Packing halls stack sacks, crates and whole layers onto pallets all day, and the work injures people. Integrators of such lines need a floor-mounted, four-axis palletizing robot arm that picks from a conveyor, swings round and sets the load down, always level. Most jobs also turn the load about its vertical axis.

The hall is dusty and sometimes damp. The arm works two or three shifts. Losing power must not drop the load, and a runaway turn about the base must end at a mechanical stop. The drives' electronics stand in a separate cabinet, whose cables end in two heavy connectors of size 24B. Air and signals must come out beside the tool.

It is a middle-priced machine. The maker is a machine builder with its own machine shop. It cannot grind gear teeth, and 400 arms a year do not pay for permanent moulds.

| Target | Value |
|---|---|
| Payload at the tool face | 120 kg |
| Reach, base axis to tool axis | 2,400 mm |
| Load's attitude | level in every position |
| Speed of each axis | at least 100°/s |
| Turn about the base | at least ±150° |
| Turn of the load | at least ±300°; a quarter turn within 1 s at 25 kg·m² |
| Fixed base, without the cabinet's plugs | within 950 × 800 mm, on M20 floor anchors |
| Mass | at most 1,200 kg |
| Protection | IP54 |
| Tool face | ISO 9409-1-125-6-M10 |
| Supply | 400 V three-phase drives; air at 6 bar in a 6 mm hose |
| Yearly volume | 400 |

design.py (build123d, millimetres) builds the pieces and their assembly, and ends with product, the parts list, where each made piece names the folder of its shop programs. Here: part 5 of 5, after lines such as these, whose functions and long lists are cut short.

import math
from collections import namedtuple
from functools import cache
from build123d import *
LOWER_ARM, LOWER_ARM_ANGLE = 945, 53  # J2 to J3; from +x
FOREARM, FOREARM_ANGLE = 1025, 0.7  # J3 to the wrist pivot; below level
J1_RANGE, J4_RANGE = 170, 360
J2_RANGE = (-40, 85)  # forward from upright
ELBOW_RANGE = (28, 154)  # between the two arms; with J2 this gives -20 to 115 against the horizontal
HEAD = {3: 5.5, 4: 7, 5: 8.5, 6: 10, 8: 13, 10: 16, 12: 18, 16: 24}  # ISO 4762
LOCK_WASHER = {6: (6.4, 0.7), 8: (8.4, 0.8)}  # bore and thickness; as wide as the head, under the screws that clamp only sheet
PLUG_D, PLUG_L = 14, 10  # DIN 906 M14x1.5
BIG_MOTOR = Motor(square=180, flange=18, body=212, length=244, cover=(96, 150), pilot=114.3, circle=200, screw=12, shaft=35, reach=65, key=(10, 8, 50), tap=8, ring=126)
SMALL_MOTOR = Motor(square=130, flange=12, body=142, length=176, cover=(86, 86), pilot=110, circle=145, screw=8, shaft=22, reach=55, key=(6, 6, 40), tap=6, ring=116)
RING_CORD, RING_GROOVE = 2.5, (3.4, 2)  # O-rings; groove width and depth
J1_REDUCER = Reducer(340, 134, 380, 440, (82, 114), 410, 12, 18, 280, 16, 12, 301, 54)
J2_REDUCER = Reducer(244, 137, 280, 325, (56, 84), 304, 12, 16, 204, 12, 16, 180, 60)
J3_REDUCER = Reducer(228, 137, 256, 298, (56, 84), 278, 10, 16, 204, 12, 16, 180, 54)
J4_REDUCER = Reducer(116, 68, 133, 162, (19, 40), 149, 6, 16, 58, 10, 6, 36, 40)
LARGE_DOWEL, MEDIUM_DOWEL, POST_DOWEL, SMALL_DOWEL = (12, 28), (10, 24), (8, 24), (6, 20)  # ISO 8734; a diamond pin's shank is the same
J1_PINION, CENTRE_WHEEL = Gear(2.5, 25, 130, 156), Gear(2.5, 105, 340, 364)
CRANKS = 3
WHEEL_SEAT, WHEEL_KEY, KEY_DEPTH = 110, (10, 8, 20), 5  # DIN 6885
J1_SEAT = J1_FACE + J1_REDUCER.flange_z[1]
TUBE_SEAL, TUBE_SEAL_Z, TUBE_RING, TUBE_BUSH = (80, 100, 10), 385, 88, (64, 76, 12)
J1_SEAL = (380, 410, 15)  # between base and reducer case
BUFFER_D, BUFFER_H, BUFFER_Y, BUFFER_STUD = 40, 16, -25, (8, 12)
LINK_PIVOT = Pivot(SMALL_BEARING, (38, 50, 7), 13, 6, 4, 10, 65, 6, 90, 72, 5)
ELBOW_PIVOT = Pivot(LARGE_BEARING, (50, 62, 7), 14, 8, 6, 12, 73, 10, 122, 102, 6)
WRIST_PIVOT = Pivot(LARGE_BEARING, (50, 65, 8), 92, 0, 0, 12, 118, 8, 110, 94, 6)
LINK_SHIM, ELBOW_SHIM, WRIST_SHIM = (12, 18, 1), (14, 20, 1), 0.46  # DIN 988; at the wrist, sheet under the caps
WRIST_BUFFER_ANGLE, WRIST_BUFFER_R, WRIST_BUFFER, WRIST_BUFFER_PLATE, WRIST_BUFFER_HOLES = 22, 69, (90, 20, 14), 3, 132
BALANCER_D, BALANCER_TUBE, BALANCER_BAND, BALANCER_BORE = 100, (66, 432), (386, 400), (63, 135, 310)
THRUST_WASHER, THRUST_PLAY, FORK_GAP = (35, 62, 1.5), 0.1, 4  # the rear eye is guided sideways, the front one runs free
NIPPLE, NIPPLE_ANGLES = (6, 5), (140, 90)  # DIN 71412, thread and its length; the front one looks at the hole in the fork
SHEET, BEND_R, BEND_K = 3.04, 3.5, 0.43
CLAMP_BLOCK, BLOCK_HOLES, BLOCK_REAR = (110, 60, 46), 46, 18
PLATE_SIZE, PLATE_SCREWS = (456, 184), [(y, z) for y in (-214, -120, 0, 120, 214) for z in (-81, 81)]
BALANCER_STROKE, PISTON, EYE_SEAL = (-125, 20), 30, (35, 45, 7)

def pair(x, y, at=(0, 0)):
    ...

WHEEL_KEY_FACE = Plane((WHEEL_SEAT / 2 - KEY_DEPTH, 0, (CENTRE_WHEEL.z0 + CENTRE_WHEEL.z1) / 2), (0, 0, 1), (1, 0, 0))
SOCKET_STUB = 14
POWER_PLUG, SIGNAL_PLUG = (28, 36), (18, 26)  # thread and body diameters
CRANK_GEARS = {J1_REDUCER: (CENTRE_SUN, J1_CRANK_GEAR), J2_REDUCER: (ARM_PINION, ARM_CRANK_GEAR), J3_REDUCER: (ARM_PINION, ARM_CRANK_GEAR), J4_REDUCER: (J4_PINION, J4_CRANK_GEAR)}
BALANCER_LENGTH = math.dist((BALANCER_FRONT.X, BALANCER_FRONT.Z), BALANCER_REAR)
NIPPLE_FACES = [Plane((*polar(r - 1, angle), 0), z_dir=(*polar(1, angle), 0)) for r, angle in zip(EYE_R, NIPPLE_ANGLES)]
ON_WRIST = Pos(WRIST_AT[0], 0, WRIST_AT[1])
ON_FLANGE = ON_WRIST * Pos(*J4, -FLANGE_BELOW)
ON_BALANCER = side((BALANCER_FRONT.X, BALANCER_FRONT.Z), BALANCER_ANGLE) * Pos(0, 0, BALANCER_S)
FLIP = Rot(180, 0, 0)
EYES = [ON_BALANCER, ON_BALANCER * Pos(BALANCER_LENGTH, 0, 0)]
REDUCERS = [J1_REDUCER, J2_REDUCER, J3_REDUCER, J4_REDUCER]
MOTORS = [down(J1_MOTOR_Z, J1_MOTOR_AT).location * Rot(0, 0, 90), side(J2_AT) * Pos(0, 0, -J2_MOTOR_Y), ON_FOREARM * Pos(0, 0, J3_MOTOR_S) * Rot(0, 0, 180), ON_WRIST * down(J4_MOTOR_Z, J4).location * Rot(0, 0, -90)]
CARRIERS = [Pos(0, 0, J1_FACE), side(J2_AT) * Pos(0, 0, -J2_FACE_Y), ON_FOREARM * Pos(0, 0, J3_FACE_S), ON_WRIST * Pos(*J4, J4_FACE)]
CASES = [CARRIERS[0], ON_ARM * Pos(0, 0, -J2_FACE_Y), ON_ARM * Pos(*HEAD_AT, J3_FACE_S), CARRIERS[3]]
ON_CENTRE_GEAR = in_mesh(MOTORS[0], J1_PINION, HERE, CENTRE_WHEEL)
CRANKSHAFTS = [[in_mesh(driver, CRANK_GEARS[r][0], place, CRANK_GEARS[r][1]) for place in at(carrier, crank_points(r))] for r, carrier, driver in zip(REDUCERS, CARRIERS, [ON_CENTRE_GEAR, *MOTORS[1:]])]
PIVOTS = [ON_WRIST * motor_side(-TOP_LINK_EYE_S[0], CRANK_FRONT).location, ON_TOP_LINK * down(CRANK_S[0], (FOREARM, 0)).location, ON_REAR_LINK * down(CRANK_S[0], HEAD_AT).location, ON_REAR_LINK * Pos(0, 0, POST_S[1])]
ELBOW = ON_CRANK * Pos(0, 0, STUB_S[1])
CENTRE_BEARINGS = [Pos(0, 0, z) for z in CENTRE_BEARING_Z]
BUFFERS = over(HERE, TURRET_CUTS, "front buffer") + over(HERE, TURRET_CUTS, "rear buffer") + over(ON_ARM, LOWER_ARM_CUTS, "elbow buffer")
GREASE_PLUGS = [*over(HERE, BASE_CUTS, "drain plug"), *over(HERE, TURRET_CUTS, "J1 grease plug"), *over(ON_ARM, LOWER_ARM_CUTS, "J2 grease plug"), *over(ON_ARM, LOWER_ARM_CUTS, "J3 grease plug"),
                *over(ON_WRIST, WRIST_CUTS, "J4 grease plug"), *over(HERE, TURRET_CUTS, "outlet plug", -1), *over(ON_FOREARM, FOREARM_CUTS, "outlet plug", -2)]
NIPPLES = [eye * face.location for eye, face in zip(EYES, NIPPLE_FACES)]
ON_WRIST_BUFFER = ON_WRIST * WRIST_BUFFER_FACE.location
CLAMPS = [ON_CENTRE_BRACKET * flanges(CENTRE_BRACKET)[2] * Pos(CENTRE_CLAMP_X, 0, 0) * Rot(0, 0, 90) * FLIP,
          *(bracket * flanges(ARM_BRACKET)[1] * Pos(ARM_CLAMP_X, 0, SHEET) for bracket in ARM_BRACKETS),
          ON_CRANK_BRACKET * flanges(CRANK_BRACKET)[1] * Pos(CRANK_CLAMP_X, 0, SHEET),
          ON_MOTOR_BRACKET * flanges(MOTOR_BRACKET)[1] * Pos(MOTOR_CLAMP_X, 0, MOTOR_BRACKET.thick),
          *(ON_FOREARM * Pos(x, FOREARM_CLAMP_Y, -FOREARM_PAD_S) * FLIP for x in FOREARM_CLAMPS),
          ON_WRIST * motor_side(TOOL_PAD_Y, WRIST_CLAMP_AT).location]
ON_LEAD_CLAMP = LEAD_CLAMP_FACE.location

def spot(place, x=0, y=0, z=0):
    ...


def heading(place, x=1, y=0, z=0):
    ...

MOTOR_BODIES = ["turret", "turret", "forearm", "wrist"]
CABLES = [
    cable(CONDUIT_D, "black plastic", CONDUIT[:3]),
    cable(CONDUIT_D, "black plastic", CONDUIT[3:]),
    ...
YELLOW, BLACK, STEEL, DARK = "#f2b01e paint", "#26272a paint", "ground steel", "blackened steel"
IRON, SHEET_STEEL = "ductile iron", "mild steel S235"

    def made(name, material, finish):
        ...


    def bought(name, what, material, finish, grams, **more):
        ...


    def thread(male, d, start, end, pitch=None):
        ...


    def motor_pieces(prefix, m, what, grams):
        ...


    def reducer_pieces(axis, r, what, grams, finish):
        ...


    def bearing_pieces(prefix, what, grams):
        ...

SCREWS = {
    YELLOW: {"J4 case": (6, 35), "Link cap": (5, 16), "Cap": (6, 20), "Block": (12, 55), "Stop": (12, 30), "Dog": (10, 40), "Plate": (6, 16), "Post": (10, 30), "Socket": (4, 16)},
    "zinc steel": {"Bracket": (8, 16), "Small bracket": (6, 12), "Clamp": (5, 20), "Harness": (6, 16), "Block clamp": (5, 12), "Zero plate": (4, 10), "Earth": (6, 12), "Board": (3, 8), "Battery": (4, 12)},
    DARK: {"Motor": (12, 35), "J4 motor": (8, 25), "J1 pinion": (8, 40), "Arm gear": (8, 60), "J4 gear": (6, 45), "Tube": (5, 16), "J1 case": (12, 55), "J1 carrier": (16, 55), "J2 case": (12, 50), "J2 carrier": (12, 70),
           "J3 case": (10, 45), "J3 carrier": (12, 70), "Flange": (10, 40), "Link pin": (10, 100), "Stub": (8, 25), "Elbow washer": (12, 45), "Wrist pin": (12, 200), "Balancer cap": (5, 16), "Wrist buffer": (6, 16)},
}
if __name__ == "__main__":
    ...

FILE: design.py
    O_RINGS = {"Tube": TUBE_RING, "Motor": BIG_MOTOR.ring, "J4 motor": SMALL_MOTOR.ring, "J1 carrier": J1_REDUCER.carrier_ring, "Arm carrier": J2_REDUCER.carrier_ring, "J4 carrier": J4_REDUCER.carrier_ring, **{f"J{k + 1} case": r.pilot for k, r in enumerate(REDUCERS)}}
    SEALS = {"J1": (J1_SEAL, 520), "Tube": (TUBE_SEAL, 62), "Link": (LINK_PIVOT.seal, 13), "Elbow": (ELBOW_PIVOT.seal, 16), "Wrist": (WRIST_PIVOT.seal, 23), "Eye": (EYE_SEAL, 10)}
    SHIMS = {"Link": (LINK_SHIM, 1.1), "Elbow": (ELBOW_SHIM, 1.2)}
    DOWELS = {"Large": (LARGE_DOWEL, 25), "Post": (POST_DOWEL, 9.5)}
    DIAMONDS = {"Large": (LARGE_DOWEL, 19.5), "Medium": (MEDIUM_DOWEL, 11.6), "Post": (POST_DOWEL, 7.4), "Small": (SMALL_DOWEL, 3.5)}
    LOCK_WASHERS = {"Bracket": (8, "zinc steel", 0.5), "Small bracket": (6, "zinc steel", 0.25), "Plate": (6, YELLOW, 0.25), "Wrist buffer": (6, DARK, 0.25)}
    NIPPLE_THREADS = [[thread(False, NIPPLE[0], spot(Pos(x, 0) * face.location), spot(Pos(x, 0) * face.location, z=-NIPPLE[1] - 2))] for x, face in zip((0, BALANCER_LENGTH), NIPPLE_FACES)]
    BALANCER = "nitrogen gas spring balancer 100 mm, 145 mm stroke, 18 kN, with two eyes, a filling valve and a boot"
    CENTRE_BALLS, PINION_BALLS = "deep groove ball bearing 61820, open, 19.6 kN", "deep groove ball bearing 6011-2RS, 28 kN"
    pieces = {}
    for entry in [
        *(made(n, IRON, YELLOW) for n in ("Base", "Turret", "Lower arm", "Forearm", "Wrist housing", "Bell crank", "Rear link", "Top link", "Link post", "Bearing block", "Stop block")),
        *(made(n, "case-hardening steel 16MnCr5", STEEL) for n in ("J1 pinion", "Arm input gear", "J4 input gear", "Centre gear", "Centre wheel", "Balancer pin")),
        *(made(n, "alloy steel 42CrMo4", STEEL) for n in ("Link pin", "Elbow stub", "Wrist pin")),
        *(made(n, "alloy steel 42CrMo4", DARK) for n in ("Link washer", "Elbow washer")),
        made("Stop pin", "structural steel S355", YELLOW), made("Stop dog", "alloy steel 42CrMo4", YELLOW),
        *(made(n, "steel C45", DARK) for n in ("Tool flange", "Link cup spacer", "Elbow cup spacer", "Tube flange", "Cable tube")),
        *(made(n, "steel C45", YELLOW) for n in ("Link cap", "Elbow cap", "Wrist cap")),
        *(made(n, SHEET_STEEL, YELLOW) for n in ("Zero pointer", "Connector plate")),
        *(made(f"{n} bracket", SHEET_STEEL, BLACK) for n in ("Centre", "Cheek", "Arm", "Crank", "Forearm", "Motor", "Tool")),
        made("Balancer cap", SHEET_STEEL, DARK), *(made(n, "stainless steel 304", "stainless steel") for n in ("Zero plate", "Wrist shim")), made("Plate gasket", "rubber NBR", "black rubber"), made("Battery board", "FR4", "green plastic"),
        motor_pieces("Motor", BIG_MOTOR, "AC servo motor 180 frame, shaft 35 x 65, 400 V, 6 kW, 28.6 N m, 3000 rpm at most, with shaft seal, thermal protector, 24 V brake and safety-rated absolute encoder", (5200, 9800, 6400, 3000, 250, 200, 30)),
        motor_pieces("J4 motor", SMALL_MOTOR, "AC servo motor 130 frame, shaft 22 x 55, 400 V, 2 kW, 6.4 N m, 4000 rpm at most, with shaft seal, thermal protector, 24 V brake and absolute encoder", (2350, 3400, 2100, 650, 220, 80, 11)),
        reducer_pieces("J1", J1_REDUCER, "hollow cycloidal reducer size 320C, 3136 N m, with main bearings", (33000, 40000, 1150, 900), STEEL),
        reducer_pieces("J2", J2_REDUCER, "cycloidal reducer size 500N, 4900 N m, with main bearings and output seal", (23000, 30000, 650, 650), DARK),
        reducer_pieces("J3", J3_REDUCER, "cycloidal reducer size 380N, 3724 N m, with main bearings and output seal", (17000, 24000, 380, 650), YELLOW),
        reducer_pieces("J4", J4_REDUCER, "cycloidal reducer size 42N, 412 N m, with main bearings and output seal", (2300, 3600, 100, 70), YELLOW),
        bearing_pieces("Link bearing", "taper roller bearing 32006, 30 x 55 x 17", (56, 114)),
        bearing_pieces("Arm bearing", "taper roller bearing 32008, 40 x 68 x 19", (89, 181)),
        bought("Centre bearing outer ring", CENTRE_BALLS, "bearing steel", STEEL, 145), bought("Centre bearing inner ring", CENTRE_BALLS, "bearing steel", STEEL, 165),
        bought("Pinion bearing outer ring", PINION_BALLS, "bearing steel", STEEL, 180), bought("Pinion bearing inner ring", PINION_BALLS, "bearing steel", STEEL, 210),
        bought("Needle bearing", "needle roller bearing NK35/30, 35 x 45 x 30", "bearing steel", STEEL, 110),
        bought("Balancer cylinder", BALANCER, "steel", "#303236 paint", 8200, threads=NIPPLE_THREADS[0]), bought("Balancer rod", BALANCER, "steel", DARK, 4100, threads=NIPPLE_THREADS[1]), bought("Balancer boot", BALANCER, "rubber", "black rubber", 300),
        bought("Grease nipple", "cone grease nipple DIN 71412 A M6", "steel", "zinc steel", 3, threads=[thread(True, NIPPLE[0], (0, 0, 0), (0, 0, -NIPPLE[1]))]),
        bought("Thrust washer", "thrust washer {} x {} x {}, PTFE-faced bronze".format(*THRUST_WASHER), "phosphor bronze", "bronze", 26),
        *(bought(f"{n} seal", "rotary shaft seal {} x {} x {}, type A, nbr".format(*size), "rubber", "black rubber", grams) for n, (size, grams) in SEALS.items()),
        *(bought(f"{n} shim", "shim ring {} x {} x {}, steel, DIN 988".format(*size), "steel", "bright steel", grams) for n, (size, grams) in SHIMS.items()),
        *({f"{n} nut": {"bought": f"ISO10511 M{d}", "finish": "zinc steel"}} for n, d in (("Plate", 4), ("Clamp", 5), ("Earth", 6), ("Wrist pin", 12))),
        *({f"{n} O-ring": {"bought": f"ORING {bore}x{RING_CORD}"}} for n, bore in O_RINGS.items()),
        *({f"{n} screw": {"bought": f"ISO4762 M{d}x{length}", "finish": finish}} for finish, group in SCREWS.items() for n, (d, length) in group.items()),
        bought("Wheel key", "parallel key DIN6885 A {} x {} x {}, steel C45".format(*WHEEL_KEY), "steel C45", "bright steel", 11),
        *(bought(f"{n} dowel", "hardened dowel pin {} m6 x {}, steel, ISO 8734".format(*size), "hardened steel", STEEL, grams) for n, (size, grams) in DOWELS.items()),
        *(bought(f"{n} diamond pin", "diamond locating pin {} x {}, hardened steel, shank m6".format(*size), "hardened steel", STEEL, grams) for n, (size, grams) in DIAMONDS.items()),
        *(bought(f"{n} lock washer", "ribbed lock washer {} x {} x {} for M{}, spring steel".format(LOCK_WASHER[d][0], HEAD[d], LOCK_WASHER[d][1], d), "spring steel", finish, grams) for n, (d, finish, grams) in LOCK_WASHERS.items()),
        *(bought(f"{n} plug", "taper screw plug DIN906 M14x1.5, steel, hexagon socket 7", SHEET_STEEL, finish, 10, threads=[thread(True, PLUG_D, (0, 0, 0), (0, 0, -PLUG_L))]) for n, finish in (("Grease", DARK), ("Flange", "zinc steel"))),
        bought("Buffer", "polyurethane stop buffer 40 x 16, bonded to a plate with stud M8 x 12", "polyurethane and steel", YELLOW, 48, threads=[thread(True, BUFFER_STUD[0], (0, 0, 0), (0, 0, -BUFFER_STUD[1]))]),
        bought("Wrist buffer", "polyurethane strip buffer {} x {} x {}, bonded to a steel plate with two holes".format(*WRIST_BUFFER), "polyurethane and steel", YELLOW, 88),
        bought("Stop sleeve", "polyurethane spring 52 x 37.5 x 60", "polyurethane", YELLOW, 72),
        bought("Conduit clamp", "hinged conduit clamp NW23 with foot and holding rib", "PA6", "black plastic", 35),
        bought("Wear ring", "two-part wear ring for conduit NW23", "PA6", "black plastic", 4),
        bought("Harness clamp", "hinged cable clamp 72 with foot and split rubber insert for ten leads", "PA6", "black plastic", 130),
        bought("Lead clamp", "hinged cable clamp 44 with foot and split rubber insert for four leads", "PA6", "black plastic", 50),
        bought("Harness grommet", "split cable grommet for a 76 mm hole and eleven leads, IP54", "rubber", "black rubber", 90),
        bought("Tube bush", "barbed cable bushing for a 70 mm bore", "PA6", "black plastic", 11),
        bought("Earth terminal", "bare ring terminal 6 mm2, M6", "copper", "tinned copper", 2),
        bought("Block clamp", "two-part block clamp for conduit NW23 with two M5 inserts", "PA6", "black plastic", 150, threads=[thread(False, 5, (x, y, 0), (x, y, -12)) for x, y in pair(0, BLOCK_HOLES)]),
        *(bought(n, what, "zinc", BLACK, grams, threads=[thread(False, size[0], (0, 0, 2), (0, 0, SOCKET_STUB), 1)]) for n, what, size, grams in (
            ("Power plug", "angled motor power plug, keyed, 4 + 2 poles, 630 V, 50 A", POWER_PLUG, 190), ("Encoder plug", "angled encoder plug, keyed, 9 poles, 60 V", SIGNAL_PLUG, 90))),
        bought("Base socket", "heavy-duty connector size 24B, keyed bulkhead housing with modular insert, 500 V, 40 A", "aluminium", YELLOW, 420),
        bought("Air elbow", "push-in bulkhead elbow M14x1.5, 6 mm tube, 10 bar", "brass", "chrome", 35, threads=[thread(True, PLUG_D, (0, 0, 0), (0, 0, -12))]),
        bought("Air elbow nut", "hex lock nut M14x1.5, 17 across flats", "brass", "chrome", 4, threads=[thread(False, PLUG_D, (0, 0, 0), (0, 0, 5))]),
        bought("Tool socket", "circular connector M16, keyed, 12 pins, panel, 30 V, 2 A", "brass", "chrome", 40, threads=[thread(True, 16, (0, 0, 3), (0, 0, SHEET + 18), 1)]),
        bought("Tool socket nut", "hex lock nut M16x1, 19 across flats", "brass", "chrome", 5, threads=[thread(False, 16, (0, 0, 0), (0, 0, 5), 1)]),
        {"Standoff": {"bought": "STANDOFF M3x10"}},
        bought("Battery pack", "battery pack 4.5 V: 3 x AA alkaline cells in a holder with leads", "PP", "black plastic", 95),
    ]:
        pieces.update(entry)

    def some(piece, first, last=None):
        return [f"{piece}-{k}" for k in range(first, (last or first) + 1)]

    def one(*names):
        return [f"{name}-1" for name in names]

    def locked(kind, first, last):
        return some(f"{kind} lock washer", first, last) + some(f"{kind} screw", first, last)

    def motor_parts(k):
        """The fixed parts of motor k, its rotor."""
        prefix, n = ("Motor", k + 1) if k < 3 else ("J4 motor", 1)
        gear = [one("J1 pinion", "J1 pinion screw", "Pinion bearing inner ring"), one("Arm input gear", "Arm gear screw"), ["Arm input gear-2", "Arm gear screw-2"], one("J4 input gear", "J4 gear screw")][k]
        return [f"{prefix} {part}-{n}" for part in ("frame", "stator", "brake", "encoder")] + some(f"{prefix} bearing", 2 * n - 1, 2 * n), f"{prefix} rotor-{n}", [f"{prefix} key-{n}", *gear]

    def motor_fittings(k):
        prefix, n = ("Motor", k + 1) if k < 3 else ("J4 motor", 1)
        return f"{prefix} O-ring-{n}", some(f"{prefix} screw", 4 * n - 3, 4 * n), [f"Power plug-{k + 1}", f"Encoder plug-{k + 1}"]

    def motor_copies(k):
        seal, screws, plugs = motor_fittings(k)
        return [*motor_parts(k)[0], seal, *screws, *plugs]

    def case_copies(k):
        return [*one(f"J{k} reducer case", f"J{k} case O-ring"), *some(f"J{k} main bearing", 1, 2), *some(f"J{k} case screw", 1, REDUCERS[k - 1].case_count)]

    def pin_copies(k):
        return [f"Link {part}-{k}" for part in ("pin", "shim", "washer", "pin screw")] + some("Link bearing cone", 2 * k - 1, 2 * k)

    def housing_copies(k):
        return [f"Link seal-{k}", f"Link cup spacer-{k}", f"Link cap-{k}", *some("Link bearing cup", 2 * k - 1, 2 * k), *some("Link cap screw", 6 * k - 5, 6 * k)]

    bodies = {
        "base": one("Base"),
        "turret": [*one("Turret", "Link post", "Tube seal", "J2 reducer carrier", "Arm carrier O-ring", "Stop dog", "Centre bracket", "Cheek bracket", "Block clamp", "Conduit clamp", "Lead clamp", "Wear ring", "Pinion bearing outer ring"),
                   *case_copies(1), *motor_copies(0), *motor_copies(1), *pin_copies(4), *some("Large dowel", 1, 2), *some("Large diamond pin", 2, 3), *some("Thrust washer", 1, 2),
                   "Centre bearing outer ring-2", "Grease plug-2", "Grease plug-6", "Balancer pin-2", *some("Post screw", 1, 4), *one("Post dowel", "Post diamond pin"), *some("J2 carrier screw", 1, 16), *some("Bearing block", 1, 2), *some("Block screw", 1, 4), *some("Dog screw", 1, 4),
                   *some("Buffer", 1, 2), *locked("Bracket", 1, 2), *locked("Small bracket", 3, 4), *some("Clamp screw", 1, 2), *some("Clamp screw", 17, 18), *some("Clamp nut", 1, 2), *some("Block clamp screw", 1, 2)],

        "lower arm": [*one("Lower arm", "Elbow stub", "Elbow shim", "Elbow washer", "Elbow washer screw", "Balancer pin", "Balancer cap"), *case_copies(2), *case_copies(3), *some("Stub screw", 1, 6), *some("Arm bearing cone", 1, 2), *some("Balancer cap screw", 1, 6),
                      *some("Medium diamond pin", 1, 2), *some("Grease plug", 3, 4), "Buffer-3", *some("Arm bracket", 1, 2), *locked("Bracket", 3, 6), *some("Conduit clamp", 2, 3), *some("Clamp screw", 3, 6), *some("Clamp nut", 3, 6)],
        "forearm": [*one("Forearm", "J3 reducer carrier", "Forearm bracket", "Motor bracket"), "Arm carrier O-ring-2", *motor_copies(2), *some("J3 carrier screw", 1, 16), "Large diamond pin-4", *some("Wrist pin", 1, 2), *one("Wrist pin screw", "Wrist pin nut"),
                    *some("Arm bearing cone", 3, 4), *locked("Bracket", 9, 12), *some("Conduit clamp", 5, 7), *some("Clamp screw", 9, 14), *some("Clamp nut", 9, 10), "Grease plug-7"],
        "wrist": [*one("Wrist housing", "Wrist buffer", "Tool bracket", "Tool socket", "Tool socket nut"), *case_copies(4), *motor_copies(3), *housing_copies(1), *some("Arm bearing cup", 3, 4), *some("Wrist seal", 1, 2), *some("Wrist shim", 1, 2), *some("Wrist cap", 1, 2), *some("Cap screw", 7, 18),
                  "Small diamond pin-1", *locked("Wrist buffer", 1, 2), "Conduit clamp-8", *some("Clamp screw", 15, 16), "Grease plug-5", *locked("Small bracket", 5, 6), *some("Air elbow", 2, 3), *some("Air elbow nut", 2, 3)],
        "flange": [*one("Tool flange", "J4 reducer carrier", "J4 carrier O-ring", "Zero plate", "Flange plug"), *some("Flange screw", 1, 6), "Medium diamond pin-3", *some("Zero plate screw", 1, 2)],
        "crank": [*one("Bell crank", "Elbow seal", "Elbow cup spacer", "Elbow cap", "Crank bracket"), "Wear ring-2", *pin_copies(2), *pin_copies(3), *some("Arm bearing cup", 1, 2), *some("Cap screw", 1, 6), *locked("Bracket", 7, 8), "Conduit clamp-4", *some("Clamp screw", 7, 8), *some("Clamp nut", 7, 8)],
        "rear link": ["Rear link-1", *housing_copies(3), *housing_copies(4)],
        "top link": ["Top link-1", *pin_copies(1), *housing_copies(2)],
        "balancer cylinder": [*one("Balancer cylinder", "Needle bearing", "Grease nipple"), *some("Eye seal", 1, 2)],
        "balancer rod": [*one("Balancer rod", "Balancer boot"), "Needle bearing-2", "Grease nipple-2", *some("Eye seal", 3, 4)],
        "centre gear": [*one("Centre gear", "Centre wheel", "Wheel key"), *some("Centre bearing inner ring", 1, 2)],
        **{f"J{k + 1} rotor": [motor_parts(k)[1], *motor_parts(k)[2]] for k in range(4)},
        **{f"J{k} crankshaft {n}": [f"J{k} crankshaft-{n}"] for k in range(1, 5) for n in range(1, CRANKS + 1)},
    }

    UP, DOWN, LINK_SIDE, MOTOR_SIDE, FRONT, REAR = [0, 0, 1], [0, 0, -1], [0, -1, 0], [0, 1, 0], [-1, 0, 0], [1, 0, 0]
    J2_NOW, ELBOW_NOW = LOWER_ARM_ANGLE - 90, LOWER_ARM_ANGLE - FOREARM_ANGLE
    CARRIER_BODIES, AXES = ["base", "turret", "forearm", "flange"], [UP, LINK_SIDE, MOTOR_SIDE, UP]

    def hinge(name, on, moves, place, axis, **more):
        return {"name": name, "type": "hinge", "on": on, "moves": moves, "at": list(place.position), "axis": axis, **more}

    joints = [
        hinge("J1", "base", "turret", Pos(0, 0, J1_SEAT), UP, range=[-J1_RANGE, J1_RANGE]),
        # The controller couples the limits of J2 and J3, so that the forearm stays from 20 above to 115 below level; each has its whole range only with the other set as in "after"
        hinge("J2", "turret", "lower arm", CASES[1] * Pos(0, 0, J2_REDUCER.length / 2), LINK_SIDE, range=[a - J2_NOW for a in J2_RANGE], after={"J3": 18}),
        hinge("J3", "lower arm", "forearm", CASES[2] * Pos(0, 0, J3_REDUCER.length / 2), MOTOR_SIDE, range=[round(a - ELBOW_NOW, 1) for a in ELBOW_RANGE], after={"J2": 84}),
        hinge("wrist pivot", "forearm", "wrist", ON_WRIST, LINK_SIDE),
        hinge("J4", "wrist", "flange", CARRIERS[3], UP, range=[-J4_RANGE, J4_RANGE]),
        hinge("crank pivot", "lower arm", "crank", ELBOW * Pos(0, 0, 37), LINK_SIDE),
        hinge("rear link pivot", "turret", "rear link", PIVOTS[3] * Pos(0, 0, 33), LINK_SIDE),
        hinge("top link pivot", "crank", "top link", PIVOTS[1] * Pos(0, 0, 33), LINK_SIDE),
        hinge("balancer eye", "lower arm", "balancer cylinder", EYES[0], LINK_SIDE),
        {"name": "balancer stroke", "type": "slide", "on": "balancer cylinder", "moves": "balancer rod", "at": list(spot(ON_BALANCER, BALANCER_BORE[2])), "axis": list(heading(ON_BALANCER)), "range": list(BALANCER_STROKE)},
        hinge("centre gear", "base", "centre gear", CENTRE_BEARINGS[0], UP),
        *(hinge(f"J{k + 1} rotor", MOTOR_BODIES[k], f"J{k + 1} rotor", MOTORS[k], AXES[k]) for k in range(4)),
        *(hinge(f"J{k + 1} crankshaft {n + 1}", CARRIER_BODIES[k], f"J{k + 1} crankshaft {n + 1}", place, AXES[k]) for k in range(4) for n, place in enumerate(CRANKSHAFTS[k])),
    ]
    loops = [{"between": between, "at": list(place.position), "axis": LINK_SIDE} for between, place in (
        (["rear link", "crank"], PIVOTS[2] * Pos(0, 0, 33)), (["top link", "wrist"], PIVOTS[0] * Pos(0, 0, 33)), (["balancer rod", "turret"], EYES[1]))]

    # A crankshaft turns once for each pin of the case that passes. J1 and J2 turn the case, J3 and J4 the carrier.
    CRANK_TURNS = [way * r.pins for way, r in zip((1, 1, -1, -1), REDUCERS)]
    SUN_TURNS = [-turns * CRANK_GEARS[r][1].teeth / CRANK_GEARS[r][0].teeth for turns, r in zip(CRANK_TURNS, REDUCERS)]
    RATIOS = [(1 - SUN_TURNS[0]) * CENTRE_WHEEL.teeth / J1_PINION.teeth, SUN_TURNS[1], SUN_TURNS[2], SUN_TURNS[3] + 1]
    couples = [
        *({"follows": f"J{k + 1} crankshaft {n}", "drive": f"J{k + 1}", "ratio": CRANK_TURNS[k], "between": [f"J{k + 1} crankshaft-{n}", f"J{k + 1} reducer {'case' if k < 2 else 'carrier'}-1"], "unit": True} for k in range(4) for n in range(1, CRANKS + 1)),
        {"follows": "centre gear", "drive": "J1 crankshaft 1", "ratio": SUN_TURNS[0] / CRANK_TURNS[0], "between": ["Centre gear-1", "J1 crankshaft-1"]},
        {"follows": "J1 rotor", "drive": "centre gear", "ratio": RATIOS[0] / SUN_TURNS[0], "between": ["J1 pinion-1", "Centre wheel-1"]},
        *({"follows": f"J{k + 1} rotor", "drive": f"J{k + 1} crankshaft 1", "ratio": RATIOS[k] / CRANK_TURNS[k], "between": [motor_parts(k)[2][1], f"J{k + 1} crankshaft-1"]} for k in range(1, 4)),
    ]
    EFFICIENCY, MOTOR_RATINGS = 0.85, [(28.6, 72, 3000), (28.6, 80, 3000), (28.6, 72, 3000), (6.4, 19, 4000)]  # rated N m, peak N m as each servo stage is set, rpm
    REDUCER_RATINGS, REDUCER_PEAK = (3136, 4900, 3724, 412), 2.5  # N m; times that for starting and stopping

    def at_joint(k, motor, limit):
        return min(round(motor * abs(RATIOS[k]) * EFFICIENCY, -1), limit)

    drives = [{"joint": f"J{k + 1}", "by": [motor_parts(k)[0][0], motor_parts(k)[1]], "rated": at_joint(k, rated, REDUCER_RATINGS[k]), "peak": at_joint(k, peak, REDUCER_PEAK * REDUCER_RATINGS[k]), "speed": round(6 * rpm / abs(RATIOS[k])), "brake": True}
              for k, (rated, peak, rpm) in enumerate(MOTOR_RATINGS)]

    PIN_HOLDERS, HOUSINGS = one("Top link", "Bell crank", "Bell crank", "Link post"), one("Wrist housing", "Top link", "Rear link", "Rear link")
    DOWEL_HOLDERS = {"Base-1": one("Large diamond pin"), "Turret-1": some("Large dowel", 1, 2) + some("Large diamond pin", 2, 3) + one("Post dowel", "Post diamond pin"), "Forearm-1": ["Large diamond pin-4"],
                     "Lower arm-1": some("Medium diamond pin", 1, 2), "Tool flange-1": ["Medium diamond pin-3"], "Wrist housing-1": one("Small diamond pin")}
    pressed = [
        *((f"Link pin-{k + 1}", PIN_HOLDERS[k]) for k in range(4)), *((f"Link seal-{k + 1}", HOUSINGS[k]) for k in range(4)), *((f"Link bearing cup-{k + 1}", HOUSINGS[k // 2]) for k in range(8)),
        *((f"Arm bearing cup-{k}", "Bell crank-1") for k in (1, 2)), *((f"Arm bearing cone-{k + 2}", f"Wrist pin-{k}") for k in (1, 2)), *((f"Link bearing cone-{2 * k + 1}", f"Link pin-{k + 1}") for k in range(4)),
        *((f"Centre bearing inner ring-{k}", "Centre gear-1") for k in (1, 2)), ("Pinion bearing inner ring-1", "J1 pinion-1"),
        ("J1 seal-1", "Base-1"), *((f"Eye seal-{k + 1}", one("Balancer cylinder", "Balancer rod")[k // 2]) for k in range(4)), *((f"Tube bush-{k}", "Cable tube-1") for k in (1, 2)),
        ("Centre wheel-1", "Centre gear-1"), ("Elbow seal-1", "Bell crank-1"), ("Tube seal-1", "Turret-1"), *((f"Wrist seal-{k}", "Wrist housing-1") for k in (1, 2)), ("Cable tube-1", "Tube flange-1"),
        ("Needle bearing-1", "Balancer cylinder-1"), ("Needle bearing-2", "Balancer rod-1"), ("Stop pin-1", "Base-1"), ("Stop sleeve-1", "Stop pin-1"), ("Harness grommet-1", "Base-1"),
        *((dowel, holder) for holder, dowels in DOWEL_HOLDERS.items() for dowel in dowels), *((dowel, "Stop dog-1") for dowel in some("Large dowel", 1, 2)), *((f"Standoff-{k}", "Connector plate-1") for k in range(1, 5)),
    ]

    def put(copies, way, travel=60):
        """way is a direction, or a place whose z axis gives it."""
        way = [round(v, 6) for v in heading(way, 0, 0, 1)] if isinstance(way, Location) else way
        return {"put": [copies] if isinstance(copies, str) else copies, "from": way, "travel": travel}

    def group(name, first, *steps):
        return {"group": name, "steps": [{"put": [first] if isinstance(first, str) else first}, *steps]}

    def locked_steps(kind, first, last, way, travel=60):
        return [put(some(f"{kind} {part}", first, last), way, travel) for part in ("lock washer", "screw")]

    def reducer(k):
        return [*one(f"J{k} reducer case", f"J{k} reducer carrier"), *some(f"J{k} main bearing", 1, 2), *some(f"J{k} crankshaft", 1, CRANKS)]

    def reducer_steps(k, way, *fittings):
        """The reducer gets its O-ring and its fittings on the bench, and its case is screwed down over the diamond pin."""
        return [group(f"J{k} reducer", reducer(k), put(f"J{k} case O-ring-1", [-v for v in way], 70), *fittings), put(f"@J{k} reducer", way, 170), put(some(f"J{k} case screw", 1, REDUCERS[k - 1].case_count), way)]

    def motor_steps(k, travel):
        (fixed, rotor, (key, gear, screw, *inner_ring)), (seal, screws, plugs), place = motor_parts(k), motor_fittings(k), MOTORS[k]
        out = list(heading(place))
        gear_steps = [group("pinion", gear, put(inner_ring + one("Pinion bearing outer ring"), place * FLIP, 110)), put("@pinion", place, 70)] if inner_ring else [put(gear, place, 70)]
        return [group(f"J{k + 1} motor", [*fixed, rotor], put(key, out, 12), *gear_steps, put(screw, place, 170), put(seal, place, 180)), put(f"@J{k + 1} motor", place * FLIP, travel), put(screws, place * FLIP, 240), put(plugs, out, 20)]

    def bearing(size, k):
        return [f"{size} bearing cup-{k}", f"{size} bearing cone-{k}"]

    def housing_steps(k):
        """Seal, inner bearing and the outer cup are pressed into a link pivot's housing on the bench."""
        place = PIVOTS[k - 1]
        return [put(f"Link seal-{k}", place, 80), put(bearing("Link", 2 * k - 1), place), put(f"Link cup spacer-{k}", place), put(f"Link bearing cup-{2 * k}", place)]

    def pivot_steps(k):
        """A sleeve through the open outer cup has backed the inner cone as it went onto its pin. The outer cone slides on, shim and washer set the bearings, and the cap closes it."""
        place = PIVOTS[k - 1]
        return [put(f"Link bearing cone-{2 * k}", place), put(f"Link shim-{k}", place), put(f"Link washer-{k}", place), put(f"Link pin screw-{k}", place, 115), put(f"Link cap-{k}", place), put(some("Link cap screw", 6 * k - 5, 6 * k), place)]

    def wrist_pin_steps(k, way):
        """The pin gets its bearing on the bench, and slides through the ear into the nose."""
        return [group(f"wrist pin {k}", f"Wrist pin-{k}", put(bearing("Arm", k + 2), way)), put(f"@wrist pin {k}", way, 90)]

    def wrist_cap_steps(k, way):
        return [put(f"Wrist shim-{k}", way), put(f"Wrist cap-{k}", way), put(some("Cap screw", 6 * k + 1, 6 * k + 6), way)]

    def clamp_steps(k):
        return [put(f"Conduit clamp-{k}", CLAMPS[k - 1], 20), put(some("Clamp screw", 2 * k - 1, 2 * k), CLAMPS[k - 1], 45)]

    def bracket_steps(copy, k, way):
        """The bracket gets clamp k on the bench."""
        return [group(copy.lower(), copy, *clamp_steps(k), put(some("Clamp nut", 2 * k - 1, 2 * k), CLAMPS[k - 1] * FLIP, 12)), put(f"@{copy.lower()}", way, 120)]

    def buffer_step(k):
        return put(f"Buffer-{k}", BUFFERS[k - 1], 20)

    order = [
        {"put": ["Base-1"]}, put(["J1 seal-1", "Stop pin-1", *DOWEL_HOLDERS["Base-1"]], UP), put("Harness grommet-1", REAR, 30),
        put("Stop block-1", UP, 90), put(some("Stop screw", 1, 4), UP), put("Stop sleeve-1", UP, 70), put("Zero pointer-1", REAR, 100), *locked_steps("Small bracket", 1, 2, UP),
        group("turret", "Turret-1", put(one("Post dowel", "Post diamond pin"), UP), put(["Tube seal-1", "Large diamond pin-2"], DOWN, 160), put("Large diamond pin-3", LINK_SIDE, 20),
              put("Stop dog-1", DOWN), put(some("Dog screw", 1, 4), DOWN), put(some("Large dowel", 1, 2), DOWN),
              # the centre gear is meshed with the reducer on the bench, where it is in view; both its outer rings slide
              *reducer_steps(1, DOWN, group("centre gear", "Centre gear-1", put("Wheel key-1", ON_CENTRE_GEAR * WHEEL_KEY_FACE.location, 20), put("Centre wheel-1", UP),
                                            put(one("Centre bearing outer ring", "Centre bearing inner ring"), DOWN), put(["Centre bearing outer ring-2", "Centre bearing inner ring-2"], UP)), put("@centre gear", UP)),
              put("Tube O-ring-1", DOWN), group("cable tube", "Cable tube-1", put("Tube flange-1", DOWN), put("Tube bush-1", DOWN), put("Tube bush-2", UP)), put("@cable tube", DOWN, 250), put(some("Tube screw", 1, 4), DOWN), put("J1 carrier O-ring-1", DOWN),
              put("Grease plug-2", UP), put("Grease plug-6", GREASE_PLUGS[5], 20), buffer_step(1), buffer_step(2),
              put("Lead clamp-1", ON_LEAD_CLAMP, 20), put(some("Clamp screw", 17, 18), ON_LEAD_CLAMP, 30), *bracket_steps("Centre bracket-1", 1, UP), *locked_steps("Small bracket", 3, 4, UP)),
        put("@turret", UP, 120), put(some("J1 carrier screw", 1, 12), DOWN, 60), put("Grease plug-1", FRONT),
        put(one("Harness clamp", "Earth terminal"), DOWN, 20), put([*some("Harness screw", 1, 2), "Earth screw-1"], DOWN, 30),
        *motor_steps(0, 200),
        group("lower arm", "Lower arm-1", put(DOWEL_HOLDERS["Lower arm-1"], MOTOR_SIDE), *reducer_steps(2, MOTOR_SIDE), *reducer_steps(3, MOTOR_SIDE), put(some("Arm carrier O-ring", 1, 2), MOTOR_SIDE), put(some("Grease plug", 3, 4), LINK_SIDE), buffer_step(3),
              put("Elbow stub-1", LINK_SIDE), put(some("Stub screw", 1, 6), LINK_SIDE)),
        put("@lower arm", LINK_SIDE, 120), put(some("J2 carrier screw", 1, 16), MOTOR_SIDE, 80), *motor_steps(1, 140),
        group("forearm", "Forearm-1", put(DOWEL_HOLDERS["Forearm-1"], LINK_SIDE, 80)), put("@forearm", MOTOR_SIDE, 100), put(some("J3 carrier screw", 1, 16), MOTOR_SIDE, 120), put("Grease plug-7", GREASE_PLUGS[6], 20), *motor_steps(2, 170),
        group("wrist", "Wrist housing-1", put(DOWEL_HOLDERS["Wrist housing-1"], DOWN), *housing_steps(1), put("Wrist seal-1", LINK_SIDE), put("Wrist seal-2", MOTOR_SIDE), *reducer_steps(4, DOWN), put("J4 carrier O-ring-1", DOWN),
              group("flange", "Tool flange-1", put(DOWEL_HOLDERS["Tool flange-1"], UP), put("Flange plug-1", LINK_SIDE), put("Zero plate-1", FRONT), put(some("Zero plate screw", 1, 2), FRONT)), put("@flange", DOWN), put(some("Flange screw", 1, 6), DOWN),
              *motor_steps(3, 320), put("Grease plug-5", MOTOR_SIDE), put("Wrist buffer-1", ON_WRIST_BUFFER, 20), *locked_steps("Wrist buffer", 1, 2, ON_WRIST_BUFFER, 30), *clamp_steps(8)),
        put("@wrist", FRONT, 150), *wrist_pin_steps(1, LINK_SIDE), *wrist_pin_steps(2, MOTOR_SIDE), put("Wrist pin screw-1", LINK_SIDE, 230), put("Wrist pin nut-1", MOTOR_SIDE),
        *wrist_cap_steps(1, LINK_SIDE), *wrist_cap_steps(2, MOTOR_SIDE),
        group("post", "Link post-1", put("Link pin-4", LINK_SIDE)), put("@post", UP, 30), put(some("Post screw", 1, 4), UP, 45),
        group("rear link", "Rear link-1", *housing_steps(3), *housing_steps(4)), put("@rear link", LINK_SIDE, 80), *pivot_steps(4),
        group("top link", "Top link-1", put("Link pin-1", MOTOR_SIDE), *housing_steps(2)), put("@top link", LINK_SIDE, 80), *pivot_steps(1),
        group("crank", "Bell crank-1", put(some("Link pin", 2, 3), MOTOR_SIDE), put("Elbow seal-1", ELBOW, 90), put(bearing("Arm", 1), LINK_SIDE, 70), put("Elbow cup spacer-1", LINK_SIDE), put(bearing("Arm", 2), LINK_SIDE)),
        put("@crank", LINK_SIDE, 80), *pivot_steps(2), *pivot_steps(3),
        put("Elbow shim-1", LINK_SIDE), put("Elbow washer-1", LINK_SIDE), put("Elbow washer screw-1", LINK_SIDE), put("Elbow cap-1", LINK_SIDE), put(some("Cap screw", 1, 6), LINK_SIDE),
        # the balancer goes in empty, and is charged with the lower arm upright
        group("balancer", one("Balancer cylinder", "Balancer rod", "Balancer boot"), put(some("Needle bearing", 1, 2), LINK_SIDE), put(["Eye seal-1", "Eye seal-3"], LINK_SIDE), put(["Eye seal-2", "Eye seal-4"], MOTOR_SIDE),
              *(put(f"Grease nipple-{k + 1}", place, 20) for k, place in enumerate(NIPPLES)),
              put("Balancer pin-2", LINK_SIDE, 120), put("Thrust washer-1", LINK_SIDE), put("Thrust washer-2", MOTOR_SIDE), put("Bearing block-1", LINK_SIDE), put("Bearing block-2", MOTOR_SIDE)),
        put("@balancer", ON_BALANCER * Rot(0, 90, 0), 700), put(some("Block screw", 1, 4), REAR), put("Balancer pin-1", LINK_SIDE, 180), put("Balancer cap-1", LINK_SIDE), put(some("Balancer cap screw", 1, 6), LINK_SIDE),
        group("cheek bracket", "Cheek bracket-1", put("Block clamp-1", MOTOR_SIDE), put(some("Block clamp screw", 1, 2), LINK_SIDE)), put("@cheek bracket", LINK_SIDE),
        *bracket_steps("Arm bracket-1", 2, LINK_SIDE), *bracket_steps("Arm bracket-2", 3, LINK_SIDE), *bracket_steps("Crank bracket-1", 4, LINK_SIDE), *locked_steps("Bracket", 1, 8, LINK_SIDE),
        put("Forearm bracket-1", MOTOR_SIDE), *bracket_steps("Motor bracket-1", 5, MOTOR_SIDE), *locked_steps("Bracket", 9, 12, MOTOR_SIDE, 30), *clamp_steps(6), *clamp_steps(7), put(some("Wear ring", 1, 2), LINK_SIDE),
        group("tool bracket", "Tool bracket-1", put(some("Air elbow", 2, 3), UP), put(some("Air elbow nut", 2, 3), DOWN), put("Tool socket-1", UP), put("Tool socket nut-1", DOWN)), put("@tool bracket", MOTOR_SIDE), *locked_steps("Small bracket", 5, 6, MOTOR_SIDE),
        group("connector plate", "Connector plate-1", put(some("Standoff", 1, 4), REAR), put("Battery board-1", FRONT), put(some("Board screw", 1, 4), FRONT), put("Battery pack-1", FRONT), put(some("Battery screw", 1, 2), REAR),
              put(some("Base socket", 1, 2), REAR), put(some("Socket screw", 1, 8), REAR), put(some("Plate nut", 1, 10), FRONT), put(["Air elbow-1", "Earth screw-2"], REAR), put(["Air elbow nut-1", "Earth terminal-2"], FRONT), put("Earth nut-1", FRONT)),
        put("Plate gasket-1", REAR), put("@connector plate", REAR), *locked_steps("Plate", 1, len(PLATE_SCREWS), REAR),
    ]

    product = {
        "name": "Four-axis palletizing robot, 120 kg, 2400 mm",
        "yearly": 400,
        "pieces": pieces,
        "bodies": bodies,
        "joins": [[a, b, "press"] for a, b in pressed],
        "joints": joints,
        "loops": loops,
        "couples": couples,
        "stops": [{"joint": "balancer stroke", "at": end, "between": one("Balancer rod", "Balancer cylinder")} for end in BALANCER_STROKE],
        "drives": drives,
        "tools": [{"on": "Tool flange-1", "at": list(ON_FLANGE.position), "payload_kg": 120}],
        "tolerances": {"together": [["Stop dog", "Turret"]]},
        "cables": CABLES,
        "order": order,
        "show": [
            {"move": {"J2": 82, "J3": 28}, "seconds": 1.3},
            {"move": {"J2": 45, "J3": 38}, "seconds": 0.8},
            {"move": {"J1": 110, "J4": -200}, "seconds": 1.3},
            {"move": {"J2": 100, "J3": 75}, "seconds": 0.9},
            {"move": {"J2": 45, "J3": 38}, "seconds": 0.8},
            {"move": {"J1": 0, "J2": 0, "J3": 0, "J4": 0}, "seconds": 1.3},
        ],
        "stands": False,
        "mounted": ["Base-1"],
        "carries": [{"on": ["Tool flange-1"], "newtons": 1180}],
        "spec": {"grams": 1050000, "volts": 400, "ip": 54, "mates": [["Tool flange-1", "PCD 125"]]},
    }
